**Background**

A robotics laboratory wants to look into narrow, curved passages that a rigid probe can't follow. It needs a wire-driven continuum arm: a slender arm of two segments that bend independently, with a drive unit and a motorised feed. An operator watches the tip and steers it by hand control. The work stands beyond the edge of a bench. The room is dry and clean, and the arm works for a few hours a day.

**Goals**

- The slender arm is at least 350 mm long and passes through a 15 mm opening.
- Each segment bends at least 80° in any direction. Both go from straight to full bend within 2 s.
- The tip carries a 5 g probe.
- The feed advances the arm at least 250 mm, at 40 mm/s or more, in steps of 0.1 mm or finer.
- If power fails, the arm keeps its shape.
- A technician can replace one drive wire without removing a motor.

**Constraints**

- Five units a year.
- On the bench, the unit takes no more than 550 × 200 mm, and it stands no more than 200 mm high. Moving parts may overhang the edge.
- One person lifts it into place: 8 kg at most.
- It is bolted from below, with M5 bolts through a bench plate drilled on a 25 mm grid.
- Supply is 24 V DC, 150 W. The motor electronics stand in a separate cabinet, whose single cable ends in a 37-pole D-sub connector.
- The maker is a small workshop for laboratory equipment. Five units can't carry dies or moulds, and one technician assembles each unit by hand.

## Design

**An arm thin enough, and stiff enough**

The opening allows 15 mm, so I take discs of 12 mm. I design for 90° a segment and 400 mm of arm: two segments of 200 mm, each with ten discs at 20 mm pitch.

The spine could be a chain of small universal joints. That resists twist, but it means twenty tiny pinned joints with play in each. One superelastic nickel-titanium rod is bearing and return spring in one. It has no play, and its even stiffness makes the spans share the bend.

I take a rod of 1.2 mm. Nine degrees over the 18 mm free between discs is a radius of 115 mm, so the strain is 0.6/115 = 0.5%, which is elastic. At a modulus of about 70 GPa the bend takes 70,000 × 0.102/115 = 62 N mm.

The hard case is an S-bend, where segment 1 must also overcome the wires that bend segment 2. Friction aside, that doubles the moment, to about 124 N mm. With wires on a 5 mm radius, the worst direction asks 1.155 × 124/5 = 29 N of one wire. A 1.6 mm rod would sag less, but it is 3.2 times as stiff and would ask about 90 N. The drive below can't give that.

**Six wires, six screws**

Three wires a segment, 120° apart, give every bend direction. Four would be simpler to control, but two more drives of nearly 0.5 kg each would use up the mass limit. The two sets are staggered by 60°: wires 2, 4 and 6 end at disc 10, and wires 1, 3 and 5 at disc 20.

A wire moves 5 mm times the bend in radians: 7.9 mm for a short one, and 15.7 mm for a long one that crosses two bent segments. Friction takes its share. A PTFE-lined S-channel in the cone turns the outer wires through 105°, and at a friction of 0.08 it leaves 86%. A bent segment, at 0.25 over 90°, leaves 67%. So 29 N at disc 10 needs 29/(0.86 × 0.67) = 50 N at the drive, before friction on the long wires is counted.

A winch on a small NEMA 11 motor of 60 N mm would need a drum of 1.2 mm radius even at full holding torque, and it would let go when power fails. A screw of 8 mm diameter and 1 mm lead pulls 2π × 60 × 0.25/1 = 94 N at stall and 47 N at half torque. Its thread slope of about 0.04 is below the friction of 0.1, so it locks itself. A long wire gets 47 × 0.86 × 0.67² = 18 N to disc 20, where 14 N is needed. The motor's bearings are rated for 100 N of thrust; the 25% is estimated, so the stall pull must be measured, and the current cut if it is higher. The bearing at the screw's far end floats and only steadies it.

Each motor moves a slider on a size 12 miniature rail. Three slides stand on the floor of a box and three hang from its roof, at 32.5 mm pitch. All six wires then leave 7.8 mm above or below the arm's axis and run straight to the front wall.

The wires are 0.4 mm nickel-titanium. They yield at about 60 N and recover, which softens a stall. Each ends in a stainless sleeve 5 mm long, bonded and crimped twice. Discs 10 and 20 take the wires' whole pull, so they are milled aluminium with a rear hub. That gives 6 mm of joint, or 22.6 mm², on the rod: 11 MPa in shear if three wires stall together, two at 94 × 0.86 = 81 N and the middle one, which hardly turns in the cone, at 93 N. A trial joint must hold this before release. The other eighteen discs only guide wires, and are printed in resin.

**Feeding the whole drive box**

I could fix the drives and feed only the arm, through sheathed wires. A half-turn of sheath at a friction of 0.08 keeps only 78% of the pull, and the wire's path changes as the sheath moves. So box and arm travel together, and the wire paths stay constant.

A belt on a pulley with 16 teeth of 2 mm would move 32/200 = 0.16 mm per full motor step. A 16 × 10 ball screw moves 0.05 mm. At 50 mm/s it turns at 300 rpm. A NEMA 17 motor of 0.55 N m could push 2π × 550 × 0.9/10 = 311 N with its full current. The axis is level, so it has only friction and about 5 kg to move: some 2.5 N for 0.5 m/s². It needs no brake on the bench, but when one person lifts and tilts the unit, the ball screw can run backward and the box slide onto fingers. So a carrying lock holds the carriage: a milled aluminium plate, 5 mm thick, that one M3 screw fixes to the side of the stage's base. To carry the unit, the technician pushes the box back onto its rear buffer and screws the lock on 0.5 mm in front of the carriage. On the bench the lock is kept behind the carriage, out of its way.

A 608 bearing in the end plate takes all thrust: 104 N at the current set below, of the allowed 340 N. The screw's near end hangs on the motor's bearings through a flexible coupling.

One size 12 rail guides the carriage. The nut's flange has flats 40 mm apart, so with the screw 44 mm above the bench it clears the rail's top by 0.5 mm. If the cone ran into something at full current, 311 N would be met 80.5 mm above the screw. That would put 25 N m on the one short block, or 25,000/21.7 = 1.15 kN up at one end and down at the other. Its rating of 2.84 kN is for a centred load, so such a crash might damage it. A hand caught at the end plate would meet the same 311 N. So the feed's driver is set to a third of the motor's 2 A, for every move. That gives 311/3 = 104 N at stall, which puts 0.38 kN on the block's ends, and 52 N at half torque, which is ample for the 2.5 N and the friction. A caught finger still meets 104 N; the guard that this gap needs isn't in the model yet. Rubber buffers end the stroke at 301 mm.

**Shapes for five a year**

With no dies, the stage's base is milled from 40 × 20 flat bar, and carriage, plates, slide bases and sliders are milled too, all in aluminium 6061-T6. The box is laser-cut 3 mm stainless sheet with tabs. An M3 countersink is 1.7 mm deep, and 2 mm sheet would leave it almost no floor. Aluminium sheet would be lighter; I accept the weight. The adapter under the box, its corner clips and the connector case are sintered nylon. The cone is printed in resin, as its curved channels can't be drilled.

**Leads, assembly and wire changes**

Seven motors at four poles use 28 of the 37. The box's six leads form a flat band that rolls beside the stage at 38 mm radius, 11 lead diameters, between a clamp on the adapter and one on the connector case.

There are no limit switches. The drives home at a third of their motors' full current until they stall: the feed on its rear buffer, then each slider on a stop screw on the slack side. The short wires stop 9 mm forward and not 16, as they push their sleeves toward disc 11, which is only 13 mm away.

The stage is built first, then the adapter, then the box upon it, tier by tier, so that the box is never carried loose. The coupling is clamped to the motor before the motor plate covers that screw. Rod and discs are bonded in a comb jig. Each wire is drawn to 3 N by a 300 g weight while its sleeve is crimped.

To change a wire, the technician cuts it and runs its slider 50 mm back, clear of the 38 mm slider that faces it. With the roof propped and one side wall off, a short key reaches the clamp screws.

**Against the brief**

- Arm: met, 400 mm long and 12 mm across.
- Bend: to be tested. For 90° a long wire moves 15.7 mm and stretches by over 1 mm, but the controller allows 16 mm: its limit for pulling must be raised. A segment bent by 80° leaves 71% of a pull, and friction also raises the long wires' pull in segment 1. So an S-bend at the brief's 80° asks 1.155 × (55 + 55/0.71)/(5 × 0.86 × 0.71) = 50 N, over the 47 N at half torque, and that friction is only estimated. At 90° it asks just over 60 N, where the wires yield. The motor must go beyond half torque; if it can't pull 50 N in motion, or a trial arm asks for more than it gives, the rod must be thinner, which adds sag.
- Time: 15.7 mm at 10 mm/s is 1.6 s; the motor's torque at 600 rpm is to be tested.
- Feed: met for stroke, 301 mm, and step, 0.05 mm. The planned 50 mm/s is to be tested, as the screw has a bearing of its own at one end only.
- Shape without power: met, by the self-locking screws.
- Wire change: to be tried, as the side wall must be tilted out from behind the adapter's lugs, and a short wire's new sleeve crimped among the long wires. If either fails, the lugs must be lower or the crimping tool slimmer.
- Size: met with the arm straight and drawn back, at about 459 × 144 mm on the bench and 173 mm high. At full feed the box and cone stand out over the edge.
- Mass: planned at 6 kg and possibly near 7 kg; to be weighed.
- Bench: met, with M5 threads at multiples of 25 mm from each other.
- Connector: met. The 150 W is to be measured.
- Daily use: not shown. The trial arm must run loaded for some hours a day, to show the wear of wires, discs and nuts and the motors' heat.
- Probe: missed. The tip has no mount. The brief gives the probe's mass, but a holder also needs its shape, its fixing and the way of any lead, and must come off for a wire change. Until then the probe must be tied to disc 20. The rod should carry 5 g elastically, but not stiffly.

That lack of stiffness is the main weakness. Wires parallel to the rod resist no twist. I estimate 14 to 18 mm of sag with the arm straight and loaded, and about 110 mm with segment 1 turned 90° sideways. The operator would have to steer it out; a trial arm must show whether that works, and the laboratory has yet to say how much sag it can accept. If that is less, rod and drives must be stronger. During homing the slack arm droops by roughly 100 mm, and with a probe on it may touch the end plate, so the homing order must change: the nose must be past that plate before the wires slacken. It may bend far down only once the nose is past the bench's edge. The wire sleeves are unproven: three offcuts from each set of wires must hold 120 N. The feed's single guide block is the weak spot in a crash: its rated moment must be checked against 104 × 80.5 = 8.4 N m before release.

The model below has no probe holder and no finger guard yet. Next:

1. Load a moving wire drive to 50 N, then bend a trial arm into the 80° S-bend within 2 s; release waits for both, as they settle the rod.
2. Ask the laboratory for its limit of sag, which also bears on the rod, and for the probe's shape, fixing and lead, and design the holder; delivery waits for it.

design.py (build123d, millimetres) builds the pieces and their assembly, and ends with product, the parts list, where each made piece names the folder of its shop programs. Part 1 of 3:

FILE: design.py
"""Two-segment wire-driven continuum arm, its drive box with six wire slides, and the ball screw stage that feeds both."""

import math

from build123d import *


# ---------------------------------------------------------------- screws; those in metal threads are set with medium thread locker
PITCH = {2.5: 0.45, 3: 0.5, 4: 0.7, 5: 0.8}
CLEAR = {2.5: 2.9, 3: 3.4, 4: 4.5, 5: 5.5}
HEAD_ROOM = {2.5: 5, 3: 6, 4: 8}  # counterbores for socket heads
CAP_HEAD = {2.5: (4.5, 2), 3: (5.5, 2.5), 4: (7, 3), 5: (8.5, 4)}  # ISO 4762: head diameter, key
PAN_D, PAN_H = 5.6, 2.4  # ISO 7045 M3
BUTTON_D, BUTTON_H = 5.7, 1.65  # ISO 7380 M3
SUNK_D = 6.72  # ISO 10642 M3
SINK_D = 6.8
WASHER = (3.2, 7, 0.5)  # ISO 7089 M3: bore, outside, thickness
LARGE_WASHER = (4.3, 12, 1)  # ISO 7093 M4
TAPPING_D, TAPPING_L, TAPPING_PILOT = 2.9, 9.5, 2.3  # pan head screw for plastics
NUT_FLATS, NUT_H = 5.5, 2.4  # ISO 4032 M3
RUN_OUT = 2  # pitches that a blind hole is drilled past its thread
LEAD_IN = 0.4
DOWEL_PRESS, SLIP = 0.01, 0.02  # a dowel is tight in one piece and slips into the other; bearings slip into their seats
REAM_STOCK, REAM_RUN_OUT = 0.2, 0.6
BOND_GAP = 0.02  # for retaining compound

# ---------------------------------------------------------------- size 12 miniature rail, on the stage and on the wire slides
RAIL_W, RAIL_H, RAIL_WAIST = 12, 8, 10
RAIL_PITCH, RAIL_HOLE, RAIL_SINK = 25, 3.5, 4.5
RAIL_GROOVE = RAIL_W + 0.1
BLOCK_TOP, BLOCK_GAP = 13, 3  # above the rail's underside
BLOCK_L, BLOCK_W, BLOCK_STEEL = 34.7, 27, 21.7  # the standard block, MGN12C
BLOCK_HOLES, BLOCK_THREAD = (15, 20), 3.5
OIL_HOLE_D, OIL_HOLE_Z = 1.2, 10.5

# ---------------------------------------------------------------- feed stage; x = 0 is the feed motor's flange
SCREW_Z, RAIL_SEAT = 44, 15.5
PROFILE_L, PROFILE_W, PROFILE_H = 390, 40, 19  # milled from flat bar 40 x 20
CHANNEL_W, CHANNEL_Z = 20, 17
LEDGE_W, LEDGE_Z = 29, 18  # room for the guide block
FLUTE_Y, FLUTE_W, FLUTE_Z = 13.5, 2, 17.5
SIDE_SLOT_Z, SIDE_SLOT_W, SIDE_SLOT_DEEP = 13.3, 5.5, 4.5  # plain grooves, without a T-slot's undercut
PROFILE_POCKET, PROFILE_POCKET_Y = (350, 12, 8), 11  # in the underside
BENCH_X, BENCH_THREAD = (32.5, 132.5, 257.5, 357.5), 10  # M5, for the bench's bolts
PORT_Y, PORT_Z, PORT_THREAD = 12, 8.3, 10  # the screws of the end plates
FEED_DOWEL, FEED_DOWEL_Y, FEED_DOWEL_Z = (3, 8), 16.5, 3.8  # two set each plate, and so the screw's axis, on the profile
PLATE_T, PLATE_W, PLATE_CORNER = 8, 42, 4
MOTOR_PLATE_H, END_PLATE_H = SCREW_Z + 21, SCREW_Z + 13.5
END_PLATE_X = PLATE_T + PROFILE_L
PORT_SINK, FEED_MOTOR_SINK = 4.5, 3.5
FEED_RAIL_L, FEED_RAIL_HOLES, FEED_RAIL_THREAD = 382, 15, 6

# The screw's fixed bearing takes all thrust, 104 N at most, against 0.25 x C0 = 340 N. Its outer ring lies between the end plate's lip
# and a retainer, and its inner ring between a collar and a circlip
FEED_BEARING = (8, 12.5, 12.9, 22, 7)  # 608-ZZ: bore, inner ring, shields' bore, outside, width
FEED_SEAT_D, FEED_LIP_D = FEED_BEARING[3] + SLIP, 16
SHIELD_D, SHIELD_SUNK = 19, 0.3
RETAINER_D, RETAINER_EAR, RETAINER_HOLES, RETAINER_ANGLE, RETAINER_THREAD = 25, 11, 29, 30, 5.8
CIRCLIP_GROOVE_D, CIRCLIP_GROOVE_W, CIRCLIP_LAND = 7.6, 0.9, 1  # DIN 471, 8 x 0.8; the shaft's end stands out to take it
CIRCLIP_T, CIRCLIP_BACK, CIRCLIP_LUG, CIRCLIP_GAP, CIRCLIP_EYE = 0.8, 1.5, (2.4, 3.2), 1.8, 1.2

# Rubber buffers on the two fixed plates end the stroke. The rear one stands on a post, and stops the nut 3.5 short of the coupling
POST_AT, POST_L, POST_FLATS, POST_STUD, POST_UNDERCUT = (15, SCREW_Z - 8), 20, 5.5, 6, 0.75
BUFFER_D, BUFFER_STUD, REAR_BUFFER_H, FRONT_BUFFER_H = 8, 5, 5, 4
FRONT_BUFFER_Y, FRONT_BUFFER_Z = 11, 26.5

FEED_MOTOR_S, FEED_MOTOR_L, FEED_MOTOR_CORNER = 42.3, 48, 5  # NEMA 17
FEED_MOTOR_HOLES, FEED_MOTOR_THREAD = 31, 4.5
FEED_MOTOR_FRONT, FEED_MOTOR_REAR = 7.5, 10
PILOT_D, PILOT_H = 22, 2  # NEMA 11 and NEMA 17
PILOT_SEAT = PILOT_D + 0.1
SHAFT_D, SHAFT_L, SHAFT_FLAT, SHAFT_FLAT_L = 5, 20, 4.5, 15
SHAFT_IN, SHAFT_PLAY = 6, 0.2
COUPLING_D, COUPLING_L, COUPLING_X, COUPLING_SLIT = 20, 25, 4.5, 1.5
COUPLING_HUB, COUPLING_RELIEF = 7.5, 9
COUPLING_GAP = 0.5  # to the screw's shoulder, which so never pushes it against the motor

BALL_SCREW_D, BALL_LEAD = 16, 10
BALL_GROOVE_R, BALL_GROOVE_DEEP = 3.8, 1.8
BALL_THREAD_X, BALL_THREAD_L = COUPLING_X + COUPLING_L + COUPLING_GAP, 367
BALL_DRIVE_L, BALL_COLLAR_D = 9.5, 10
BALL_NUT_D, BALL_NUT_L = 28, 57  # the stock 16 x 10 nut, SFU1610 (DIN 69051)
BALL_FLANGE_D, BALL_FLANGE_FLATS, BALL_FLANGE_T = 48, 40, 10
BALL_FLANGE_HOLES, BALL_FLANGE_ANGLES = 38, (0, 45, 135, 180, 225, 315)
BALL_NUT_BORE, BALL_NUT_SEAT = BALL_NUT_D + 0.4, BALL_NUT_L + 0.5  # the nut finds the screw's axis before it is tightened

CARRIAGE_X = 125.5
CARRIAGE_L, CARRIAGE_W, CARRIAGE_H, CARRIAGE_Z = 60, 78, 34, 22
CARRIAGE_TOP = CARRIAGE_Z + CARRIAGE_H
CARRIAGE_AXIS = SCREW_Z - CARRIAGE_Z
CARRIAGE_BORE = 17
CARRIAGE_NOTCH_W, CARRIAGE_NOTCH_H = 14, 3.5
RIDGE_W, RIDGE_H = 44, 4.5  # covers the stock nut, and is the adapter's pilot
BLOCK_POCKET = (49, BLOCK_W + 0.1, RAIL_SEAT + BLOCK_TOP - CARRIAGE_Z)  # its flanks set the carriage in line with the rail
BLOCK_POCKET_X, POCKET_R = -3.5, 3.5
BLOCK_WEB, BLOCK_ACCESS_D = 3, 8.2  # the block's countersunk screws lie below the nut
FLANGE_NOTCH_W = BALL_FLANGE_D + 1
WING_POCKET, WING_POCKET_X, WING_POCKET_Y = (42, 9, 19), 5, 27.5
TOP_HOLES, TOP_THREAD = (30, 60), 10.5  # beside the ridge
FLAG_HOLES, FLAG_Z, FLAG_THREAD = 15, 20.5, 4.5
NUT_THREAD = 11.5
FEED_RANGE = [PLATE_T + POST_L + REAR_BUFFER_H + CARRIAGE_L / 2 - CARRIAGE_X, END_PLATE_X - FRONT_BUFFER_H - CARRIAGE_L / 2 - CARRIAGE_X]

# The carrying lock is drawn at the first place, where it is kept in use. At the second it shuts the carriage in against the rear buffer
CARRY_L, CARRY_T, CARRY_H, CARRY_Z = 16, 5, 24, 8
CARRY_X = (22, CARRIAGE_X + FEED_RANGE[0] + (CARRIAGE_L + CARRY_L) / 2 + 0.5)

# ---------------------------------------------------------------- wire slide; its origin is the rear end of the base's underside
SLIDE_L, SLIDE_W, SLIDE_PITCH = 160, 30, 32.5
BASE_H, BASE_STEP, BASE_SEAT = 10.5, 5, 6.5
BASE_CHANNEL_W, BASE_CHANNEL_Z = 27.6, 9
SLIDE_AXIS = 27.5
SLIDE_PLATE_T = 7
SLIDE_MOTOR_PLATE_TOP, SLIDE_MOTOR_PLATE_CORNER, SLIDE_MOTOR_PLATE_HOLE = 41.5, 1.5, 9.5
SLIDE_END_PLATE_TOP, SLIDE_END_PLATE_CORNER = 35.5, 2.5
PILOT_RECESS = PILOT_H + 0.2
FOOT_Y, FOOT_SINK, FOOT_THREAD = 7, 2.8, 8.6  # the plates' screws, from below
SLIDE_DOWEL = (2.5, 6)  # one in each step sets its plate over the rail
DOWEL_SLOT = (3, 2.55, 3.5)  # in the plate's foot, along the rail: lengthwise the step's wall alone sets the plate, and squares it
MOUNT_X, MOUNT_Y = (30, 128), 10
BASE_POCKET, BASE_POCKET_Y = (88, 10, 4.5), 8  # in the underside
SIDE_X, SIDE_Z, SIDE_THREAD = (12.5, 147.5), 6, 6.8
SLIDE_RAIL_L, SLIDE_RAIL_HOLES = 140, 6
SLIDE_BEARING = (5, 6.9, 7.3, 11, 5)  # 685-ZZ
SLIDE_SEAT_D, SLIDE_SEAT_DEEP, SLIDE_SHOULDER_D = SLIDE_BEARING[3] + SLIP, SLIDE_BEARING[4] + 0.5, 9  # it floats: the motor takes the thrust
WIRE_MOTOR_S, WIRE_MOTOR_L, WIRE_MOTOR_CORNER = 28, 32, 3  # NEMA 11
WIRE_MOTOR_HOLES, WIRE_MOTOR_THREAD = 23, 2.5
WIRE_MOTOR_SCREW_L = SLIDE_PLATE_T + WIRE_MOTOR_THREAD - 0.5  # a stock length of 10 would bottom
LEAD_SCREW_D, SCREW_LEAD = 8, 1  # so fine a lead locks itself
LEAD_COLLAR_D, LEAD_COLLAR_L = 6.5, 0.3  # bears on the inner ring alone
LEAD_NUT_D, LEAD_NUT_L, LEAD_NUT_STUB = 10.2, 15, 1.5  # T8 nut, its flange cut flat on two sides
LEAD_FLANGE_D, LEAD_FLANGE_T, LEAD_FLANGE_HOLES, LEAD_FLANGE_HOLE = 22, 3.5, 16, 3.5
LEAD_NUT_ENDS = (-LEAD_FLANGE_T - LEAD_NUT_STUB, LEAD_NUT_L - LEAD_FLANGE_T - LEAD_NUT_STUB)

SLIDER_X, SLIDER_Z = 81.5, BASE_SEAT + BLOCK_TOP
SLIDER_L, SLIDER_W, SLIDER_H = 38, 29, 18
SLIDER_AXIS = SLIDE_AXIS - SLIDER_Z
SLIDER_BORE, SLIDER_SINK = 10.6, 5  # in this bore the nut finds the screw's axis before it is tightened
NUT_POCKET, NUT_POCKET_R, NUT_POCKET_DEEP = (22.6, 10.8), 2.5, 3
NUT_SEAT_THREAD = 5.3
RECESS_L, RECESS_H, RECESS_DEEP = 8, 13, 0.5
RECESS_HOLE_X = 15
CRIMP_L, CRIMP_T = 23, 4.5
CRIMP_X = (SLIDER_L - CRIMP_L) / 2
CRIMP_HOLES, CRIMP_THREAD = (15, 20), 6.3
CRIMP_EYES, CRIMP_EYE_D = (6, 8), 2.5
CRIMP_GROOVE = 0.35  # a vee from which the wire stands 0.13 proud, so that the plate squeezes it
WIRE_TRAVEL = 16  # each way: all that the controller allows. A stop screw on the slack side is the slide's home
SHORT_PAY_OUT = 9  # the short wires' home comes sooner: they push their sleeves on toward disc 11, and must stop short of it
SERVICE_TRAVEL = 50  # backward, with the wire off
HOME_Y, HOME_SCREW_L, LONG_HOME_SCREW_L = 9.5, 40, 45  # on the far side of the lead screw; the short wires' slides take the long one

# ---------------------------------------------------------------- enclosure and adapter
SHEET, TAB_PLAY = 3, 0.5
BOX_X, BOX_Z, BOX_H = 58, 76, 97
INNER_W = 2 * SLIDE_PITCH + SLIDE_W
BOX_W = INNER_W + 2 * SHEET
INNER_H = BOX_H - 2 * SHEET
ARM_Z = BOX_Z + BOX_H / 2
FRONT_X = BOX_X + SLIDE_L + SHEET
SLIDE_Y = (-SLIDE_PITCH, 0, SLIDE_PITCH)
SIDE_TAB, SIDE_TAB_PITCH, SIDE_TABS = 15, 25, 6
FRONT_TAB, FRONT_TAB_PITCH, FRONT_TABS = 14, 23, 4
SLOT_L = 8
PARTITION_PITCH, PARTITION_SLOTS, PARTITION_Z = 47, 4, (24.5, 39.5)
WINDOW_L, WINDOW_H, WINDOW_X, WINDOW_Z = 59, 15, (49, 121), 12.5
MID_SLOT_L = 13
SCREW_ROW_Z = INNER_H / 2 - SIDE_Z
FRONT_WINDOW = (19, 22)
EDGE_SLOT_Y, EDGE_SLOT_L = 44.5, 15
WIRE_HOLE_D, SPARE_HOLE_Z = 1.2, 3
WIRE_FUNNEL_D = 2.6  # inside, to lead the wire in
FLOOR_WINDOW = (82, 22, 4)  # under each slide
LUG_T, LUG_W, LUG_TOP, LUG_SLOT = 2.5, 10, 13, 7
CLIP_L, CLIP_W, CLIP_H = 25, 11, 8
ADAPTER_H, ADAPTER_T = BOX_Z - CARRIAGE_TOP, 5
FINGER_W, FINGER_TOP = 7, 7
ADAPTER_WALL, ADAPTER_PLAY = 3, 0.3
LIMITER = (4.3, 8, 10)  # sleeves through the nylon take the preload of the adapter's screws: bore, outside, length
SADDLE_POCKET, SADDLE_POCKET_X = (110, 8), 10  # length, depth

# ---------------------------------------------------------------- arm
CONE_L, CONE_W, CONE_H, CONE_R, CONE_FLANGE, NOSE_D = 60, 82, 36, 10, 3, 13.5
NOSE_ARCS = (20, 65, 115, 160, 200, 245, 295, 340)  # degrees: where the flats and corners of the base run out on the round nose
CONE_HOLES, CONE_SEAT, CONE_POCKET_D = (74, 12), 5, 6.5
LINER_D, LINER_BORE, LINER_CHANNEL_D = 1.6, 0.75, 1.9  # PTFE tube, shut in between the front wall and the nose's lip
NOSE_LIP, NOSE_HOLE = 2, 1
LINER_L = CONE_L - NOSE_LIP
NOSE_X = FRONT_X + CONE_L
ROD_D, ROD_HOLE, ROD_SOCKET = 1.2, 1.25, 15
DISC_D, DISC_T, DISC_PITCH, SPANS = 12, 2, 20, 10  # spans in one segment
DISC_RIM, DISC_SPOKE, DISC_HUB, DISC_BOSS = 1, 1, 3, 2
PRINTED_BORE = 1.35  # leaves the printed discs a glue line on the rod
ANCHOR_CORNER = 0.55  # in the windows of the two milled discs
ANCHOR_HUB_D, ANCHOR_HUB_L = 2.4, 4  # on the rear of discs 10 and 20: a joint of 2 mm can't be made to hold on the rod
# The wires are superelastic nickel-titanium, not steel. Each is a spring of 14 to 23 N/mm, and at about 60 N it gives by 5% and recovers.
WIRE_D, WIRE_R, DISC_HOLE = 0.4, 5, 0.6
DISC_MOUTH_R = 0.15  # a wire slides over this round, not over an edge
WIRE_Z = INNER_H / 2 - SLIDER_Z - SLIDER_H - WIRE_D / 2
SLEEVE_D, SLEEVE_L = 1.2, 5  # on each wire's end, bonded and crimped twice
SLEEVE_FLATS, SLEEVE_CRIMP_L, SLEEVE_CRIMP_Z = 1.07, 1.8, (0.6, 2.8)  # the two crimps, from a 0.042 inch hexagon die
BEND = 90  # each segment, in any direction
ROD_LENGTH = DISC_PITCH / 2  # the one rod is drawn as a row of such lengths, so that it can bend
ROD_START = (DISC_PITCH - DISC_T - ROD_LENGTH) / 2
# Wire number: the y of its slide and its tier. 1 is on top; 2, 4 and 6 end at disc 10, and 1, 3 and 5 at disc 20.
WIRES = {1: (0, 1), 2: (SLIDE_PITCH, 1), 3: (SLIDE_PITCH, -1), 4: (0, -1), 5: (-SLIDE_PITCH, -1), 6: (-SLIDE_PITCH, 1)}
PAY_OUT = {n: WIRE_TRAVEL if n % 2 else SHORT_PAY_OUT for n in WIRES}  # from the straight arm to home

# ---------------------------------------------------------------- leads and connectors
LEAD_D, LEAD_BEND, LEAD_LANE = 3.5, 11, 8.5
PLUG_L, PLUG_W, PLUG_T, PLUG_IN, PLUG_KEY, SOCKET_WALL = 8, 10, 3.6, 5, 2, 0.8  # four poles at 2 mm, side entry
PLUG_PRESS = 0.04  # its friction lock
# The six leads of the box are one flat high-flex band. It is stiff sideways, and so rolls in its own plane between two clamps, beside the stage.
BAND_Y, BAND_W = 70, len(WIRES) * LEAD_D
CLAMP_L, CLAMP_W, CLAMP_T, CLAMP_HOLES, CLAMP_SEAT_H, CLAMP_SQUEEZE, CLAMP_EDGE_R = 36, 12, 3, 29, 6, 0.3, 1.5
BRACKET_X, BRACKET_T = TOP_HOLES[0] / 2, 8  # the moving clamp, on the adapter
OUTRIGGER_X = -94  # the fixed clamp, on the connector's case
LOOP_R = BOX_Z / 2  # 11 lead diameters, all through the stroke
LOOP_X = CARRIAGE_X + BRACKET_X - CLAMP_W / 2 - 10 + FEED_RANGE[0] / 2  # the turn's centre moves half as far as the feed, from 62 to 213
BUNDLE_D, TIE_W, TIE_T, TIE_HEAD = 10, 2.5, 1, (4.7, 3.6, 5)
CASE_X, CASE_L, CASE_W, CASE_H, CASE_WALL = 330, 96, 26, 17, 2
CASE_EAR, CASE_BOSS_W, CASE_NUT_PLAY, CASE_THREAD = 12, 10, 0.2, 7.3
BUNDLE_HOLE, BUNDLE_ENTRY = 11, (-CASE_L / 2, CASE_W / 2, CASE_H / 2)
DSUB_FLANGE, DSUB_SHELL, DSUB_BODY, DSUB_HOLES = (69.4, 12.5, 1), (55.4, 8.3, 6), (57.7, 10.7, 8), 63.5  # D-sub 37 (IEC 60807-3)
DSUB_CUT_OUT = (59.1, 11.4)  # its standard panel cut-out
LOCK_FLATS, LOCK_H, LOCK_STUD, LOCK_SOCKET = 4.75, 5, 6, (2.85, 4)  # screw lock with a 4-40 UNC socket

ON_BASE = (Align.CENTER, Align.CENTER, Align.MIN)
FROM_TOP = (Align.CENTER, Align.CENTER, Align.MAX)
FROM_REAR = (Align.MIN, Align.CENTER, Align.MIN)
X, Y, Z = (1, 0, 0), (0, 1, 0), (0, 0, 1)
NX, NY, NZ = (-1, 0, 0), (0, -1, 0), (0, 0, -1)


# ================================================================ patterns and features
def row(count, pitch, middle=0):
    return [middle + (k - (count - 1) / 2) * pitch for k in range(count)]


def corners(size, a=0, b=0):
    return [(a + u * size[0] / 2, b + v * size[1] / 2) for u in (-1, 1) for v in (-1, 1)]


def facing(point, way):
    """A place on a face whose outward normal is way."""
    return Plane(origin=point, z_dir=way).location


def tapped(d, depth):
    """A blind metric thread, with the tap drill's run-out below it."""
    Cylinder(d / 2, depth, align=FROM_TOP, mode=Mode.SUBTRACT)
    Cylinder((d - PITCH[d]) / 2, depth + RUN_OUT * PITCH[d], align=FROM_TOP, mode=Mode.SUBTRACT)


def bore(d, depth, lead_in=0):
    Cylinder(d / 2, depth, align=FROM_TOP, mode=Mode.SUBTRACT)
    if lead_in:
        Cone(d / 2, d / 2 + lead_in, lead_in, align=FROM_TOP, mode=Mode.SUBTRACT)


def counterbored(d, sink, depth):
    bore(CLEAR[d], depth)
    bore(HEAD_ROOM[d], sink)


def countersunk(depth):
    bore(CLEAR[3], depth, (SINK_D - CLEAR[3]) / 2)


def reamed(d, depth):
    """A blind dowel hole, with the drill's run-out below it."""
    bore(d, depth)
    bore(round(d - REAM_STOCK, 1), depth + REAM_RUN_OUT)


def upright_plate(t, width, bottom, top, corner):
    """A plate across x, from x = 0, with its two upper corners cut off."""
    with BuildPart() as plate:
        with Locations((0, 0, bottom)):
            Box(t, width, top - bottom, align=FROM_REAR)
        chamfer(plate.edges().filter_by(Axis.X).group_by(Axis.Z)[-1], corner)
    return plate.part


def wire_offset(n):
    """y and z of wire n from the rod."""
    angle = math.radians(60 * (n - 1))
    return WIRE_R * math.sin(angle), WIRE_R * math.cos(angle)


def channel_ends(n):
    """Where wire n enters the cone, and where it meets the nose's lip."""
    return Vector(0, WIRES[n][0], WIRES[n][1] * WIRE_Z), Vector(LINER_L, *wire_offset(n))


def s_bend(start, end):
    """Two equal arcs that leave start and reach end along x."""
    with BuildLine() as way:
        first = TangentArc(start, (start + end) / 2, tangent=X)
        TangentArc(first @ 1, end, tangent=first % 1)
    return way.wire()


FEED_RAIL_X = row(FEED_RAIL_HOLES, RAIL_PITCH, PROFILE_L / 2)
SLIDE_RAIL_X = row(SLIDE_RAIL_HOLES, RAIL_PITCH, SLIDE_L / 2)
PORTS = [(y, PORT_Z) for y in (-PORT_Y, PORT_Y)]
FEED_DOWELS = [(y, FEED_DOWEL_Z) for y in (-FEED_DOWEL_Y, FEED_DOWEL_Y)]
RETAINER_SCREWS = [tuple(place.position)[:2] for place in PolarLocations(RETAINER_HOLES / 2, 2, RETAINER_ANGLE)]
CASE_SCREW_X = row(2, CASE_L + CASE_EAR)
FEED_MOTOR_SCREWS = corners((FEED_MOTOR_HOLES, FEED_MOTOR_HOLES), 0, SCREW_Z)
WIRE_MOTOR_SCREWS = corners((WIRE_MOTOR_HOLES, WIRE_MOTOR_HOLES), 0, SLIDE_AXIS)
STEP_X = (SLIDE_PLATE_T / 2, SLIDE_L - SLIDE_PLATE_T / 2)
FEET = [(x, y) for x in STEP_X for y in (-FOOT_Y, FOOT_Y)]
MOUNT_MIDDLE = sum(MOUNT_X) / 2
MOUNTS = [(x, y) for x in MOUNT_X for y in (-MOUNT_Y, MOUNT_Y)]
DECK_REAR, DECK_FRONT = ([(x, y + side * MOUNT_Y) for y in SLIDE_Y for side in (-1, 1)] for x in MOUNT_X)
WIRE_HOLES = [(y, side * z) for y in SLIDE_Y for z in (SPARE_HOLE_Z, WIRE_Z) for side in (-1, 1)] + [(0, 0)]


# ================================================================ feed stage
def make_feed_profile():
    with BuildPart() as profile:
        with BuildSketch(Plane.YZ):
            Rectangle(PROFILE_W, PROFILE_H, align=(Align.CENTER, Align.MIN))
            for y, z, width in ((0, LEDGE_Z, LEDGE_W), (0, CHANNEL_Z, CHANNEL_W), (-FLUTE_Y, FLUTE_Z, FLUTE_W), (FLUTE_Y, FLUTE_Z, FLUTE_W)):
                with Locations((y, z)):
                    Rectangle(width, PROFILE_H, align=(Align.CENTER, Align.MIN), mode=Mode.SUBTRACT)
            with Locations((0, RAIL_SEAT)):  # seat of a size 12 rail
                Rectangle(RAIL_GROOVE, PROFILE_H, align=(Align.CENTER, Align.MIN), mode=Mode.SUBTRACT)
            with Locations(*[(y, SIDE_SLOT_Z) for y in row(2, PROFILE_W)]):
                Rectangle(2 * SIDE_SLOT_DEEP, SIDE_SLOT_W, mode=Mode.SUBTRACT)
        extrude(amount=PROFILE_L)
        with BuildSketch():
            with Locations((PROFILE_L / 2, -PROFILE_POCKET_Y), (PROFILE_L / 2, PROFILE_POCKET_Y)):
                SlotOverall(*PROFILE_POCKET[:2])
        extrude(amount=PROFILE_POCKET[2], mode=Mode.SUBTRACT)
        with Locations(*[facing((x, 0, 0), NZ) for x in BENCH_X]):
            tapped(5, BENCH_THREAD)
        with Locations(*[(x, 0, RAIL_SEAT) for x in FEED_RAIL_X]):
            tapped(3, FEED_RAIL_THREAD)
        for x, way in ((0, NX), (PROFILE_L, X)):
            with Locations(*[facing((x, y, z), way) for y, z in PORTS]):
                tapped(4, PORT_THREAD)
            with Locations(*[facing((x, y, z), way) for y, z in FEED_DOWELS]):
                reamed(FEED_DOWEL[0] - DOWEL_PRESS, FEED_DOWEL[1] / 2)
        with Locations(*[facing((CASE_X - PLATE_T + x, PROFILE_W / 2 - SIDE_SLOT_DEEP, SIDE_SLOT_Z), Y) for x in CASE_SCREW_X]):
            tapped(3, CASE_THREAD)
        with Locations(*[facing((x - PLATE_T, SIDE_SLOT_DEEP - PROFILE_W / 2, SIDE_SLOT_Z), NY) for x in CARRY_X]):  # the carrying lock's two places
            tapped(3, CASE_THREAD)
    return profile.part


def plate_dowel_holes(x, way):
    with Locations(*[facing((x, y, z), way) for y, z in FEED_DOWELS]):
        reamed(FEED_DOWEL[0] + SLIP, FEED_DOWEL[1] / 2 + 0.5)


def make_feed_motor_plate():
    blank = upright_plate(PLATE_T, PLATE_W, 0, MOTOR_PLATE_H, PLATE_CORNER)
    with BuildPart() as plate:
        add(blank)
        with Locations(facing((0, 0, SCREW_Z), NX)):  # NEMA 17 pilot
            bore(PILOT_SEAT, PLATE_T, LEAD_IN)
        with Locations(*[facing((PLATE_T, y, z), X) for y, z in FEED_MOTOR_SCREWS]):
            counterbored(3, FEED_MOTOR_SINK, PLATE_T)
        with Locations(*[facing((0, y, z), NX) for y, z in PORTS]):
            counterbored(4, PORT_SINK, PLATE_T)
        with Locations(facing((PLATE_T, *POST_AT), X)):
            bore(3, PLATE_T)
        plate_dowel_holes(PLATE_T, X)
    return plate.part


def make_feed_end_plate():
    blank = upright_plate(PLATE_T, PLATE_W, 0, END_PLATE_H, PLATE_CORNER)
    with BuildPart() as plate:
        add(blank)
        with Locations(facing((0, 0, SCREW_Z), NX)):  # seat of a 608 bearing
            bore(FEED_SEAT_D, FEED_BEARING[4], LEAD_IN)
            bore(FEED_LIP_D, PLATE_T)
        with Locations(*[facing((0, y, SCREW_Z + z), NX) for y, z in RETAINER_SCREWS]):
            tapped(3, RETAINER_THREAD)
        with Locations(*[facing((PLATE_T, y, z), X) for y, z in PORTS]):
            counterbored(4, PORT_SINK, PLATE_T)
        plate_dowel_holes(0, NX)
    return plate.part


def retainer_outline():
    with BuildSketch() as outline:
        Circle(RETAINER_D / 2)
        SlotCenterToCenter(RETAINER_HOLES, RETAINER_EAR, rotation=RETAINER_ANGLE)
        Circle(SHIELD_D / 2, mode=Mode.SUBTRACT)
    return outline.sketch


def make_bearing_retainer():
    """Its face at z = 0 lies on the end plate and on the bearing's outer ring."""
    outline = retainer_outline()
    with BuildPart() as retainer:
        extrude(outline, amount=-SHEET, dir=Z)
        with Locations(*[facing((x, y, -SHEET), NZ) for x, y in RETAINER_SCREWS]):
            countersunk(SHEET)
    return retainer.part


def make_feed_carriage():
    rear, top = -CARRIAGE_L / 2, CARRIAGE_H + RIDGE_H
    with BuildPart() as carriage:
        Box(CARRIAGE_L, CARRIAGE_W, CARRIAGE_H, align=ON_BASE)
        Box(CARRIAGE_L, RIDGE_W, top, align=ON_BASE)
        Box(CARRIAGE_L, CARRIAGE_NOTCH_W, CARRIAGE_NOTCH_H, align=ON_BASE, mode=Mode.SUBTRACT)
        with BuildSketch():
            with Locations((BLOCK_POCKET_X, 0)):
                RectangleRounded(*BLOCK_POCKET[:2], POCKET_R)
        extrude(amount=BLOCK_POCKET[2], mode=Mode.SUBTRACT)
        with BuildSketch():
            with Locations((WING_POCKET_X, -WING_POCKET_Y), (WING_POCKET_X, WING_POCKET_Y)):
                SlotOverall(*WING_POCKET[:2])
        extrude(amount=WING_POCKET[2], mode=Mode.SUBTRACT)
        with Locations(*[(x, y, BLOCK_POCKET[2] + BLOCK_WEB) for x, y in corners(BLOCK_HOLES)]):
            Cylinder(BLOCK_ACCESS_D / 2, top, align=ON_BASE, mode=Mode.SUBTRACT)
            countersunk(BLOCK_WEB)
        with Locations(*[(x, y, CARRIAGE_H) for x, y in corners(TOP_HOLES)]):
            tapped(4, TOP_THREAD)
        with Locations((rear, 0, 0)):  # the ball nut's flange
            Box(BALL_FLANGE_T, FLANGE_NOTCH_W, top, align=FROM_REAR, mode=Mode.SUBTRACT)
        with Locations(facing((rear, 0, CARRIAGE_AXIS), NX)):
            bore(CARRIAGE_BORE, CARRIAGE_L)
        with Locations(facing((rear + BALL_FLANGE_T, 0, CARRIAGE_AXIS), NX)):
            bore(BALL_NUT_BORE, BALL_NUT_SEAT - BALL_FLANGE_T, LEAD_IN)
        with Locations(*[facing((rear + BALL_FLANGE_T, y, CARRIAGE_AXIS), NX) for y in row(2, BALL_FLANGE_HOLES)]):
            tapped(5, NUT_THREAD)
        with Locations(*[facing((0, -CARRIAGE_W / 2, z), NY) for z in row(2, FLAG_HOLES, FLAG_Z)]):  # for a limit flag, which isn't fitted
            tapped(3, FLAG_THREAD)
    return carriage.part


def rail_bar(length, play=0):
    half, waist, h = RAIL_W / 2 + play, RAIL_WAIST / 2 + play, RAIL_H
    with BuildPart() as bar:
        with BuildSketch(Plane.YZ):
            Polygon((0, 0), (half, 0), (half, 0.45 * h), (waist, 0.58 * h), (waist, 0.68 * h), (half, 0.8 * h), (half, 0.95 * h + play),
                    (half - 0.05 * h, h + play), (0, h + play), align=None)
            mirror(about=Plane.YZ)
        extrude(amount=length / 2, both=True)
    return bar.part


def make_rail(length, holes):
    bar = rail_bar(length)
    with BuildPart() as rail:
        add(bar)
        with Locations(*[(x, 0, RAIL_H) for x in row(holes, RAIL_PITCH)]):
            CounterBoreHole(RAIL_HOLE / 2, HEAD_ROOM[3] / 2, RAIL_SINK)
    return rail.part


def make_guide_block():
    way = rail_bar(BLOCK_L, 0.05)
    with BuildPart() as block:
        with Locations((0, 0, BLOCK_GAP)):
            Box(BLOCK_STEEL, BLOCK_W, BLOCK_TOP - BLOCK_GAP, align=ON_BASE)
            Box(BLOCK_L, BLOCK_W - 0.8, BLOCK_TOP - BLOCK_GAP - 0.5, align=ON_BASE)  # end caps with wipers
        add(way, mode=Mode.SUBTRACT)
        with Locations(*[(x, y, BLOCK_TOP) for x, y in corners(BLOCK_HOLES)]):
            bore(3, BLOCK_THREAD)
        with Locations(*[facing((side * BLOCK_L / 2, 0, OIL_HOLE_Z), (side, 0, 0)) for side in (-1, 1)]):
            bore(OIL_HOLE_D, 3)
    return block.part


def make_ball_screw():
    """Along z, from the shoulder that faces the coupling."""
    journal, _, _, _, width = FEED_BEARING
    collar_end = END_PLATE_X - BALL_THREAD_X
    centre = BALL_SCREW_D / 2 - BALL_GROOVE_DEEP + BALL_GROOVE_R
    with BuildPart() as groove:
        with BuildLine() as turn:
            Helix(BALL_LEAD, BALL_LEAD, centre)
        with BuildSketch(Plane.XZ):
            with Locations((centre, 0)):
                Circle(BALL_GROOVE_R)
        sweep(path=turn.line, is_frenet=True)
    with BuildPart() as screw:
        Cylinder(BALL_SCREW_D / 2, BALL_THREAD_L, rotation=(0, 0, 90), align=ON_BASE)
        for k in range(-1, BALL_THREAD_L // BALL_LEAD + 2):
            with Locations((0, 0, k * BALL_LEAD)):
                add(groove.part, mode=Mode.SUBTRACT, clean=False)
        Cylinder(journal / 2, BALL_DRIVE_L, align=FROM_TOP)
        with Locations((0, 0, BALL_THREAD_L)):
            Cylinder(BALL_COLLAR_D / 2, collar_end - BALL_THREAD_L, align=ON_BASE)
        with Locations((0, 0, collar_end)):
            Cylinder((journal - BOND_GAP) / 2, width, align=ON_BASE)
            Cylinder(CIRCLIP_GROOVE_D / 2, width + CIRCLIP_GROOVE_W, align=ON_BASE)
        with Locations((0, 0, collar_end + width + CIRCLIP_GROOVE_W)):
            Cylinder((journal - BOND_GAP) / 2, CIRCLIP_LAND, align=ON_BASE)
        ends = screw.edges().filter_by(GeomType.CIRCLE).sort_by(Axis.Z)
        chamfer([ends[0], ends[-1]], LEAD_IN)
    return screw.part


def make_ball_nut():
    with BuildPart() as nut:
        with BuildSketch(Plane.YZ):
            Circle(BALL_FLANGE_D / 2)
            Rectangle(BALL_FLANGE_D, BALL_FLANGE_FLATS, mode=Mode.INTERSECT)
            with Locations(*[Rot(0, 0, angle) * Pos(BALL_FLANGE_HOLES / 2, 0) for angle in BALL_FLANGE_ANGLES]):
                Circle(CLEAR[5] / 2, mode=Mode.SUBTRACT)
        extrude(amount=BALL_FLANGE_T)
        with BuildSketch(Plane.YZ):
            Circle(BALL_NUT_D / 2)
        extrude(amount=BALL_NUT_L)
        chamfer(nut.edges().group_by(Axis.X)[-1], 2 * LEAD_IN)
        with Locations(facing((0, 0, 0), NX)):
            bore(BALL_SCREW_D + 0.4, BALL_NUT_L)
    return nut.part


def make_coupling():
    """Two clamp hubs and, between them, three cross slits that let it give sideways and along its axis."""
    with BuildPart() as coupling:
        with BuildSketch(Plane.YZ):
            Circle(COUPLING_D / 2)
            Circle(SHAFT_D / 2, mode=Mode.SUBTRACT)
        extrude(amount=COUPLING_L)
        with Locations(facing((COUPLING_L, 0, 0), X)):
            bore(FEED_BEARING[0], COUPLING_HUB, LEAD_IN)
        with Locations(facing((COUPLING_L - COUPLING_HUB, 0, 0), X)):
            bore(COUPLING_RELIEF, COUPLING_L - 2 * COUPLING_HUB)
        with Locations(Location((COUPLING_L / 2, 0, 0))):
            Box(COUPLING_SLIT, COUPLING_D, COUPLING_D / 2, align=ON_BASE, mode=Mode.SUBTRACT)
        with Locations(Location((COUPLING_L / 2, 0, 0), (-105, 0, 0))):
            with Locations(*[(x, 0, 0) for x in row(2, COUPLING_L - 2 * COUPLING_HUB - COUPLING_SLIT)]):
                Box(COUPLING_SLIT, COUPLING_D, COUPLING_D / 2, align=ON_BASE, mode=Mode.SUBTRACT)
            with Locations(*[(x, 0, 0) for x in row(2, COUPLING_L - COUPLING_HUB)]):  # the slits that the clamp screws draw shut
                Box(COUPLING_HUB, 1, COUPLING_D, align=ON_BASE, mode=Mode.SUBTRACT)
                with Locations(facing((0, 3, COUPLING_D / 3), Y)):
                    Cylinder(HEAD_ROOM[2.5] / 2, COUPLING_D, align=ON_BASE, mode=Mode.SUBTRACT)
                    Cylinder(CAP_HEAD[2.5][0] / 2, 2.5, align=ON_BASE)
                    Cylinder(2.5 / 2, 6, align=FROM_TOP)
    return coupling.part


def make_feed_outer_ring():
    """With its two shields."""
    _, _, inside, outside, width = FEED_BEARING
    blank = make_ring(inside, outside, width)
    with BuildPart() as ring:
        add(blank)
        with Locations(facing((0, 0, 0), NZ), facing((0, 0, width), Z)):
            bore(SHIELD_D, SHIELD_SUNK)
    return ring.part


def make_circlip():
    inner, (lug_w, lug_h) = CIRCLIP_GROOVE_D / 2, CIRCLIP_LUG
    with BuildPart() as ring:
        with BuildSketch():
            with Locations((0, 0.2 * CIRCLIP_BACK)):
                Circle(inner + 0.8 * CIRCLIP_BACK)
            Rectangle(CIRCLIP_GAP + 2 * lug_w, inner + lug_h, align=(Align.CENTER, Align.MAX))
            Circle(inner + lug_h, mode=Mode.INTERSECT)
            Circle(inner, mode=Mode.SUBTRACT)
            Rectangle(CIRCLIP_GAP, 2 * (inner + lug_h), align=(Align.CENTER, Align.MAX), mode=Mode.SUBTRACT)
            with Locations(*[(x, -inner - lug_h / 2) for x in row(2, CIRCLIP_GAP + lug_w)]):
                Circle(CIRCLIP_EYE / 2, mode=Mode.SUBTRACT)
        extrude(amount=CIRCLIP_T)
    return ring.part


def make_buffer_post():
    with BuildPart() as post:
        Cylinder(0.59 * POST_FLATS, POST_L, align=ON_BASE)
        chamfer(post.edges().filter_by(GeomType.CIRCLE), 0.08 * POST_FLATS)
        with BuildSketch():
            RegularPolygon(POST_FLATS / 2, 6, major_radius=False, rotation=30)
        extrude(amount=POST_L, mode=Mode.INTERSECT)
        with Locations((0, 0, POST_L)):
            bore(3, POST_STUD)
        Cylinder(3 / 2 - 0.65 * PITCH[3], POST_UNDERCUT, align=FROM_TOP)
        with Locations((0, 0, -POST_UNDERCUT)):
            Cylinder(3 / 2, POST_STUD - POST_UNDERCUT, align=FROM_TOP)
        chamfer(post.edges().group_by(Axis.Z)[0], 0.6 * PITCH[3])
    return post.part


def make_rear_buffer():
    with BuildPart() as buffer:
        Cylinder(BUFFER_D / 2, REAR_BUFFER_H, align=ON_BASE)
        fillet(buffer.edges().group_by(Axis.Z)[-1], 1)
        shank(3, BUFFER_STUD)
    return buffer.part


def make_front_buffer():
    with BuildPart() as buffer:
        Cone(0.42 * BUFFER_D, BUFFER_D / 2, FRONT_BUFFER_H, align=FROM_TOP)
    return buffer.part


def make_carrying_lock():
    """It lies against the profile, whose side is at y = 0, with a tongue in the groove; its origin is level with the bench."""
    with BuildPart() as lock:
        with Locations((0, 0, CARRY_Z)):
            Box(CARRY_L, CARRY_T, CARRY_H, align=(Align.CENTER, Align.MAX, Align.MIN))
        with Locations((0, 0, SIDE_SLOT_Z)):
            Box(CARRY_L, SIDE_SLOT_DEEP - 0.5, SIDE_SLOT_W - ADAPTER_PLAY, align=(Align.CENTER, Align.MIN, Align.CENTER))
        with Locations(facing((0, -CARRY_T, SIDE_SLOT_Z), NY)):
            bore(CLEAR[3], CARRY_T + SIDE_SLOT_DEEP)
    return lock.part


def motor_block(side, corner, rear, front):
    with BuildPart() as block:
        with Locations((rear, 0, 0)):
            Box(front - rear, side, side, align=(Align.MIN, Align.CENTER, Align.CENTER))
        fillet(block.edges().filter_by(Axis.X), corner)
    return block.part


def make_motor_plug(press=PLUG_PRESS):
    """Goes in toward -y; its rib keys it."""
    with BuildPart() as plug:
        Box(PLUG_T + press, PLUG_L, PLUG_W + press, align=(Align.CENTER, Align.MIN, Align.CENTER))
        Box(PLUG_T / 2 + SOCKET_WALL, PLUG_L, PLUG_KEY, align=(Align.MAX, Align.MIN, Align.CENTER))
    return plug.part


def plug_place(length):
    return Pos(-length - PLUG_T / 2, 0, 0)


def motor_fittings(length, holes, thread, depth, shaft):
    """Pilot, flange threads, shaft bore and the socket on the rear cap, of a motor whose flange lies at x = 0."""
    with Locations(facing((0, 0, 0), X)):
        Cylinder(PILOT_D / 2, PILOT_H, align=ON_BASE)
    with Locations(facing((PILOT_H, 0, 0), X)):
        bore(shaft + SHAFT_PLAY, PILOT_H + SHAFT_IN + SHAFT_PLAY)
    with Locations(*[facing((0, y, z), X) for y, z in corners((holes, holes))]):
        bore(thread, depth)
    with Locations((-length, PLUG_IN, 0)):
        Box(PLUG_T + SOCKET_WALL, PLUG_IN + SOCKET_WALL, PLUG_W + 2 * SOCKET_WALL, align=(Align.MAX, Align.MAX, Align.CENTER))
    with Locations(plug_place(length)):
        add(make_motor_plug(press=0), mode=Mode.SUBTRACT)


def make_feed_motor_caps():
    front = motor_block(FEED_MOTOR_S, FEED_MOTOR_CORNER, -FEED_MOTOR_FRONT, 0)
    rear = motor_block(FEED_MOTOR_S, FEED_MOTOR_CORNER, -FEED_MOTOR_L, FEED_MOTOR_REAR - FEED_MOTOR_L)
    with BuildPart() as caps:
        add([front, rear])
        motor_fittings(FEED_MOTOR_L, FEED_MOTOR_HOLES, 3, FEED_MOTOR_THREAD, SHAFT_D)
    return caps.part


def make_feed_motor_stator():
    return motor_block(FEED_MOTOR_S - 0.3, FEED_MOTOR_CORNER, FEED_MOTOR_REAR - FEED_MOTOR_L, -FEED_MOTOR_FRONT)


def make_feed_motor_shaft():
    with BuildPart() as shaft:
        with BuildSketch(Plane.YZ.offset(SHAFT_L)):
            Circle(SHAFT_D / 2)
        extrude(amount=-SHAFT_L - SHAFT_IN)
        chamfer(shaft.edges().group_by(Axis.X)[-1], 0.3)
        with Locations((SHAFT_L - SHAFT_FLAT_L, 0, SHAFT_FLAT - SHAFT_D / 2)):
            Box(SHAFT_L, SHAFT_D, SHAFT_D, align=FROM_REAR, mode=Mode.SUBTRACT)
    return shaft.part


def make_ring(inside, outside, width):
    """A bearing ring, washer or sleeve, standing on z = 0."""
    with BuildPart() as ring:
        Cylinder(outside / 2, width, align=ON_BASE)
        Cylinder(inside / 2, width, align=ON_BASE, mode=Mode.SUBTRACT)
    return ring.part


# ================================================================ wire slide
def make_slide_base():
    with BuildPart() as base:
        Box(SLIDE_L, SLIDE_W, BASE_H, align=FROM_REAR)
        with Locations((0, 0, BASE_STEP), (SLIDE_L - SLIDE_PLATE_T, 0, BASE_STEP)):  # steps for the two plates
            Box(SLIDE_PLATE_T, SLIDE_W, BASE_H, align=FROM_REAR, mode=Mode.SUBTRACT)
        with Locations((0, 0, BASE_CHANNEL_Z)):
            Box(SLIDE_L, BASE_CHANNEL_W, BASE_H, align=FROM_REAR, mode=Mode.SUBTRACT)
        with Locations((0, 0, BASE_SEAT)):  # seat of a size 12 rail
            Box(SLIDE_L, RAIL_GROOVE, BASE_H, align=FROM_REAR, mode=Mode.SUBTRACT)
        with Locations(*[(x, y, BASE_H) for x, y in [(x, 0) for x in SLIDE_RAIL_X] + MOUNTS]):
            bore(3, BASE_H)
        with Locations(*[(x, 0, BASE_STEP) for x in STEP_X]):
            reamed(SLIDE_DOWEL[0] - DOWEL_PRESS, SLIDE_DOWEL[1] / 2)
        with BuildSketch():
            with Locations((MOUNT_MIDDLE, -BASE_POCKET_Y), (MOUNT_MIDDLE, BASE_POCKET_Y)):
                SlotOverall(*BASE_POCKET[:2])
        extrude(amount=BASE_POCKET[2], mode=Mode.SUBTRACT)
        with Locations(*[facing((x, y, 0), NZ) for x, y in FEET]):
            counterbored(2.5, FOOT_SINK, BASE_STEP)
        with Locations(*[facing((x, side * SLIDE_W / 2, SIDE_Z), (0, side, 0)) for x in SIDE_X for side in (-1, 1)]):
            tapped(3, SIDE_THREAD)
    return base.part

def foot_holes():
    with Locations(*[facing((SLIDE_PLATE_T / 2, y, BASE_STEP), NZ) for y in (-FOOT_Y, FOOT_Y)]):
        tapped(2.5, FOOT_THREAD)
    with BuildSketch(Plane.XY.offset(BASE_STEP)) as slot:
        with Locations((SLIDE_PLATE_T / 2, 0)):
            SlotOverall(*DOWEL_SLOT[:2])
    extrude(slot.sketch, amount=DOWEL_SLOT[2], mode=Mode.SUBTRACT)


def make_slide_motor_plate():
    blank = upright_plate(SLIDE_PLATE_T, SLIDE_W, BASE_STEP, SLIDE_MOTOR_PLATE_TOP, SLIDE_MOTOR_PLATE_CORNER)
    with BuildPart() as plate:
        add(blank)
        with Locations(facing((0, 0, SLIDE_AXIS), NX)):  # NEMA 11 pilot
            bore(PILOT_SEAT, PILOT_RECESS, LEAD_IN)
            bore(SLIDE_MOTOR_PLATE_HOLE, SLIDE_PLATE_T)
        with Locations(*[facing((0, y, z), NX) for y, z in WIRE_MOTOR_SCREWS]):
            bore(CLEAR[2.5], SLIDE_PLATE_T)
        foot_holes()
    return plate.part


def make_slide_end_plate():
    blank = upright_plate(SLIDE_PLATE_T, SLIDE_W, BASE_STEP, SLIDE_END_PLATE_TOP, SLIDE_END_PLATE_CORNER)
    with BuildPart() as plate:
        add(blank)
        with Locations(facing((0, 0, SLIDE_AXIS), NX)):  # seat of a 685 bearing
            bore(SLIDE_SEAT_D, SLIDE_SEAT_DEEP, LEAD_IN)
            bore(SLIDE_SHOULDER_D, SLIDE_PLATE_T)
        with Locations(*[facing((0, y, SLIDE_AXIS), NX) for y in (-HOME_Y, HOME_Y)]):  # the home screw takes one or the other, by the tier
            bore(3, SLIDE_PLATE_T)
        foot_holes()
    return plate.part


def make_slider():
    with BuildPart() as slider:
        Box(SLIDER_L, SLIDER_W, SLIDER_H, align=ON_BASE)
        with BuildSketch(Plane.YZ.offset(-SLIDER_L / 2)):  # the lead nut's flange
            with Locations((0, SLIDER_AXIS)):
                RectangleRounded(*NUT_POCKET, NUT_POCKET_R)
        extrude(amount=NUT_POCKET_DEEP, mode=Mode.SUBTRACT)
        with Locations(facing((-SLIDER_L / 2, 0, SLIDER_AXIS), NX)):
            bore(SLIDER_BORE, SLIDER_L)
        with Locations(*[facing((NUT_POCKET_DEEP - SLIDER_L / 2, y, SLIDER_AXIS), NX) for y in row(2, LEAD_FLANGE_HOLES)]):
            tapped(3, NUT_SEAT_THREAD)
        with Locations(*[(x, y, SLIDER_H) for x, y in corners(BLOCK_HOLES)]):
            counterbored(3, SLIDER_SINK, SLIDER_H)
        with Locations(*[(x, y, SLIDER_H) for x, y in corners(CRIMP_HOLES, CRIMP_X)]):
            tapped(3, CRIMP_THREAD)
        with Locations(*[facing((RECESS_HOLE_X, side * SLIDER_W / 2, SLIDER_AXIS), (0, side, 0)) for side in (-1, 1)]):
            tapped(3, FLAG_THREAD)
        for side in (-1, 1):  # seats for a limit flag, which isn't fitted; their inner corner is round
            with BuildSketch(Plane.XZ.offset(side * SLIDER_W / 2)):
                with Locations((SLIDER_L / 2, 0)):
                    RectangleRounded(2 * RECESS_L, 2 * RECESS_H, 1.5)
            extrude(amount=RECESS_DEEP, both=True, mode=Mode.SUBTRACT)
    return slider.part


def make_crimp_plate():
    with BuildPart() as plate:
        Box(CRIMP_L, SLIDER_W, CRIMP_T, align=ON_BASE)
        with Locations(*[(x, y, CRIMP_T) for x, y in corners(CRIMP_HOLES)]):
            countersunk(CRIMP_T)
        with Locations(*[(x, y, CRIMP_T) for x, y in corners(CRIMP_EYES)]):  # spare holes
            bore(CRIMP_EYE_D, CRIMP_T)
        with BuildSketch(Plane.YZ):
            Polygon((-CRIMP_GROOVE, 0), (CRIMP_GROOVE, 0), (0, CRIMP_GROOVE), align=None)
        extrude(amount=CRIMP_L / 2, both=True, mode=Mode.SUBTRACT)
    return plate.part


def make_wire_motor():
    case = motor_block(WIRE_MOTOR_S, WIRE_MOTOR_CORNER, -WIRE_MOTOR_L, 0)
    with BuildPart() as motor:
        add(case)
        motor_fittings(WIRE_MOTOR_L, WIRE_MOTOR_HOLES, 2.5, WIRE_MOTOR_THREAD, LEAD_SCREW_D)
    return motor.part


def make_lead_screw():
    """The motor's own shaft, along z from the flange."""
    journal, _, _, _, width = SLIDE_BEARING
    shoulder = SLIDE_L - SLIDE_PLATE_T
    with BuildPart() as screw:
        with Locations((0, 0, -SHAFT_IN)):
            Cylinder(LEAD_SCREW_D / 2, SHAFT_IN + shoulder - LEAD_COLLAR_L, align=ON_BASE)
        Cylinder(LEAD_COLLAR_D / 2, shoulder, align=ON_BASE)
        Cylinder((journal - BOND_GAP) / 2, shoulder + width, align=ON_BASE)
        chamfer(screw.edges().group_by(Axis.Z)[-1], LEAD_IN)
    return screw.part


def make_lead_nut():
    """Its flange seats at x = 0."""
    with BuildPart() as nut:
        with BuildSketch(Plane.YZ):
            Circle(LEAD_FLANGE_D / 2)
            Rectangle(LEAD_FLANGE_D, LEAD_NUT_D + 0.2, mode=Mode.INTERSECT)
            with GridLocations(LEAD_FLANGE_HOLES, 0, 2, 1):
                Circle(LEAD_FLANGE_HOLE / 2, mode=Mode.SUBTRACT)
        extrude(amount=-LEAD_FLANGE_T)
        with BuildSketch(Plane.YZ.offset(LEAD_NUT_ENDS[0])):
            Circle(LEAD_NUT_D / 2)
        extrude(amount=LEAD_NUT_L)
        with Locations(facing((LEAD_NUT_ENDS[1], 0, 0), X)):
            bore(LEAD_SCREW_D, LEAD_NUT_L)
    return nut.part


# ================================================================ enclosure: each plate lies flat, its outer face up
def deck_outline():
    with BuildSketch() as deck:
        Rectangle(SLIDE_L, INNER_W, align=(Align.MIN, Align.CENTER))
        with Locations(*[(x, 0) for x in row(SIDE_TABS, SIDE_TAB_PITCH, SLIDE_L / 2)]):
            Rectangle(SIDE_TAB, BOX_W)
        with Locations(*[(SLIDE_L, y) for y in row(FRONT_TABS, FRONT_TAB_PITCH)]):
            Rectangle(2 * SHEET, FRONT_TAB)
        with Locations((SLIDE_L / 2, 0)):  # for partitions between the slides, which aren't fitted
            with GridLocations(PARTITION_PITCH, SLIDE_PITCH, PARTITION_SLOTS, 2):
                SlotOverall(SLOT_L, SHEET, mode=Mode.SUBTRACT)
    return deck.sketch


def roof_outline():
    deck = deck_outline()
    with BuildSketch() as roof:
        add(deck)
        with Locations(*DECK_REAR):
            SlotOverall(SLOT_L, CLEAR[3], mode=Mode.SUBTRACT)
    return roof.sketch


def make_roof():
    outline = roof_outline()
    with BuildPart() as roof:
        extrude(outline, amount=SHEET, dir=Z)
        with Locations(*[(x, y, SHEET) for x, y in DECK_FRONT]):
            countersunk(SHEET)
    return roof.part


def floor_outline():
    deck = deck_outline()
    with BuildSketch() as floor:
        add(deck)
        with Locations(*[(MOUNT_MIDDLE, y) for y in SLIDE_Y]):
            RectangleRounded(*FLOOR_WINDOW, mode=Mode.SUBTRACT)
    return floor.sketch


def make_floor():
    outline = floor_outline()
    with BuildPart() as floor:
        extrude(outline, amount=SHEET, dir=Z)
        with Locations(*[(x, y, SHEET) for x, y in DECK_REAR + DECK_FRONT]):
            countersunk(SHEET)
    return floor.part


def side_wall_outline():
    with BuildSketch() as wall:
        Rectangle(SLIDE_L, BOX_H, align=(Align.MIN, Align.CENTER))
        with Locations((SLIDE_L / 2, 0)):
            with GridLocations(SIDE_TAB_PITCH, BOX_H, SIDE_TABS, 2):
                Rectangle(SIDE_TAB + TAB_PLAY, 2 * SHEET, mode=Mode.SUBTRACT)
        with Locations(*[(x, z) for x in WINDOW_X for z in (-WINDOW_Z, WINDOW_Z)]):
            SlotOverall(WINDOW_L, WINDOW_H, mode=Mode.SUBTRACT)
        with Locations(*[(x, z) for x in SIDE_X for z in (-SCREW_ROW_Z, SCREW_ROW_Z)]):
            SlotOverall(SLOT_L, CLEAR[3], mode=Mode.SUBTRACT)
        with Locations(*[(x, 0) for x in SIDE_X]):
            SlotOverall(MID_SLOT_L, CLEAR[3], mode=Mode.SUBTRACT)
    return wall.sketch


def make_side_wall():
    outline = side_wall_outline()
    with BuildPart() as wall:
        extrude(outline, amount=SHEET, dir=Z)
    return wall.part


def front_wall_outline():
    with BuildSketch() as wall:
        Rectangle(BOX_W, BOX_H)
        with GridLocations(FRONT_TAB_PITCH, BOX_H, FRONT_TABS, 2):
            Rectangle(FRONT_TAB + TAB_PLAY, 2 * SHEET, mode=Mode.SUBTRACT)
        with GridLocations(SLIDE_PITCH, 0, 2, 1):
            Rectangle(*FRONT_WINDOW, mode=Mode.SUBTRACT)
        for z in PARTITION_Z:
            with GridLocations(SLIDE_PITCH, 2 * z, 2, 2):
                SlotOverall(SLOT_L, SHEET, rotation=90, mode=Mode.SUBTRACT)
        with GridLocations(2 * EDGE_SLOT_Y, 0, 2, 1):
            SlotOverall(EDGE_SLOT_L, SHEET, rotation=90, mode=Mode.SUBTRACT)
    return wall.sketch


def make_front_wall():
    outline = front_wall_outline()
    with BuildPart() as wall:
        extrude(outline, amount=SHEET, dir=Z)
        with Locations(*[facing((x, y, 0), NZ) for x, y in WIRE_HOLES]):
            bore(WIRE_HOLE_D, SHEET, (WIRE_FUNNEL_D - WIRE_HOLE_D) / 2)
        with Locations(*corners(CONE_HOLES)):
            Hole(3 / 2)
    return wall.part


def make_corner_clip():
    """Its origin is the box's corner: the long leg lies on the side wall and the short one holds the front wall."""
    with BuildPart() as clip:
        with BuildSketch():
            with Locations((LUG_T, -LUG_T)):
                Rectangle(CLIP_L, LUG_T, align=(Align.MAX, Align.MIN))
                Rectangle(LUG_T, CLIP_W, align=(Align.MAX, Align.MIN))
        extrude(amount=CLIP_H / 2, both=True)
        with Locations(facing((SIDE_X[1] - SLIDE_L - SHEET, -LUG_T, 0), NY)):
            bore(CLEAR[3], LUG_T)
    return clip.part


def band_seat(x, y, z):
    """A seat for a cable clamp, in which the band of leads lies along x at height z"""
    with Locations((x, y, z)):
        Box(CLAMP_W, CLAMP_L, CLAMP_SEAT_H, align=ON_BASE)
        Box(CLAMP_W, BAND_W + 0.5, CLAMP_SEAT_H, align=ON_BASE, mode=Mode.SUBTRACT)
        with Locations(*[(0, dy, CLAMP_SEAT_H) for dy in row(2, CLAMP_HOLES)]):
            bore(TAPPING_PILOT, CLAMP_SEAT_H + CASE_WALL)
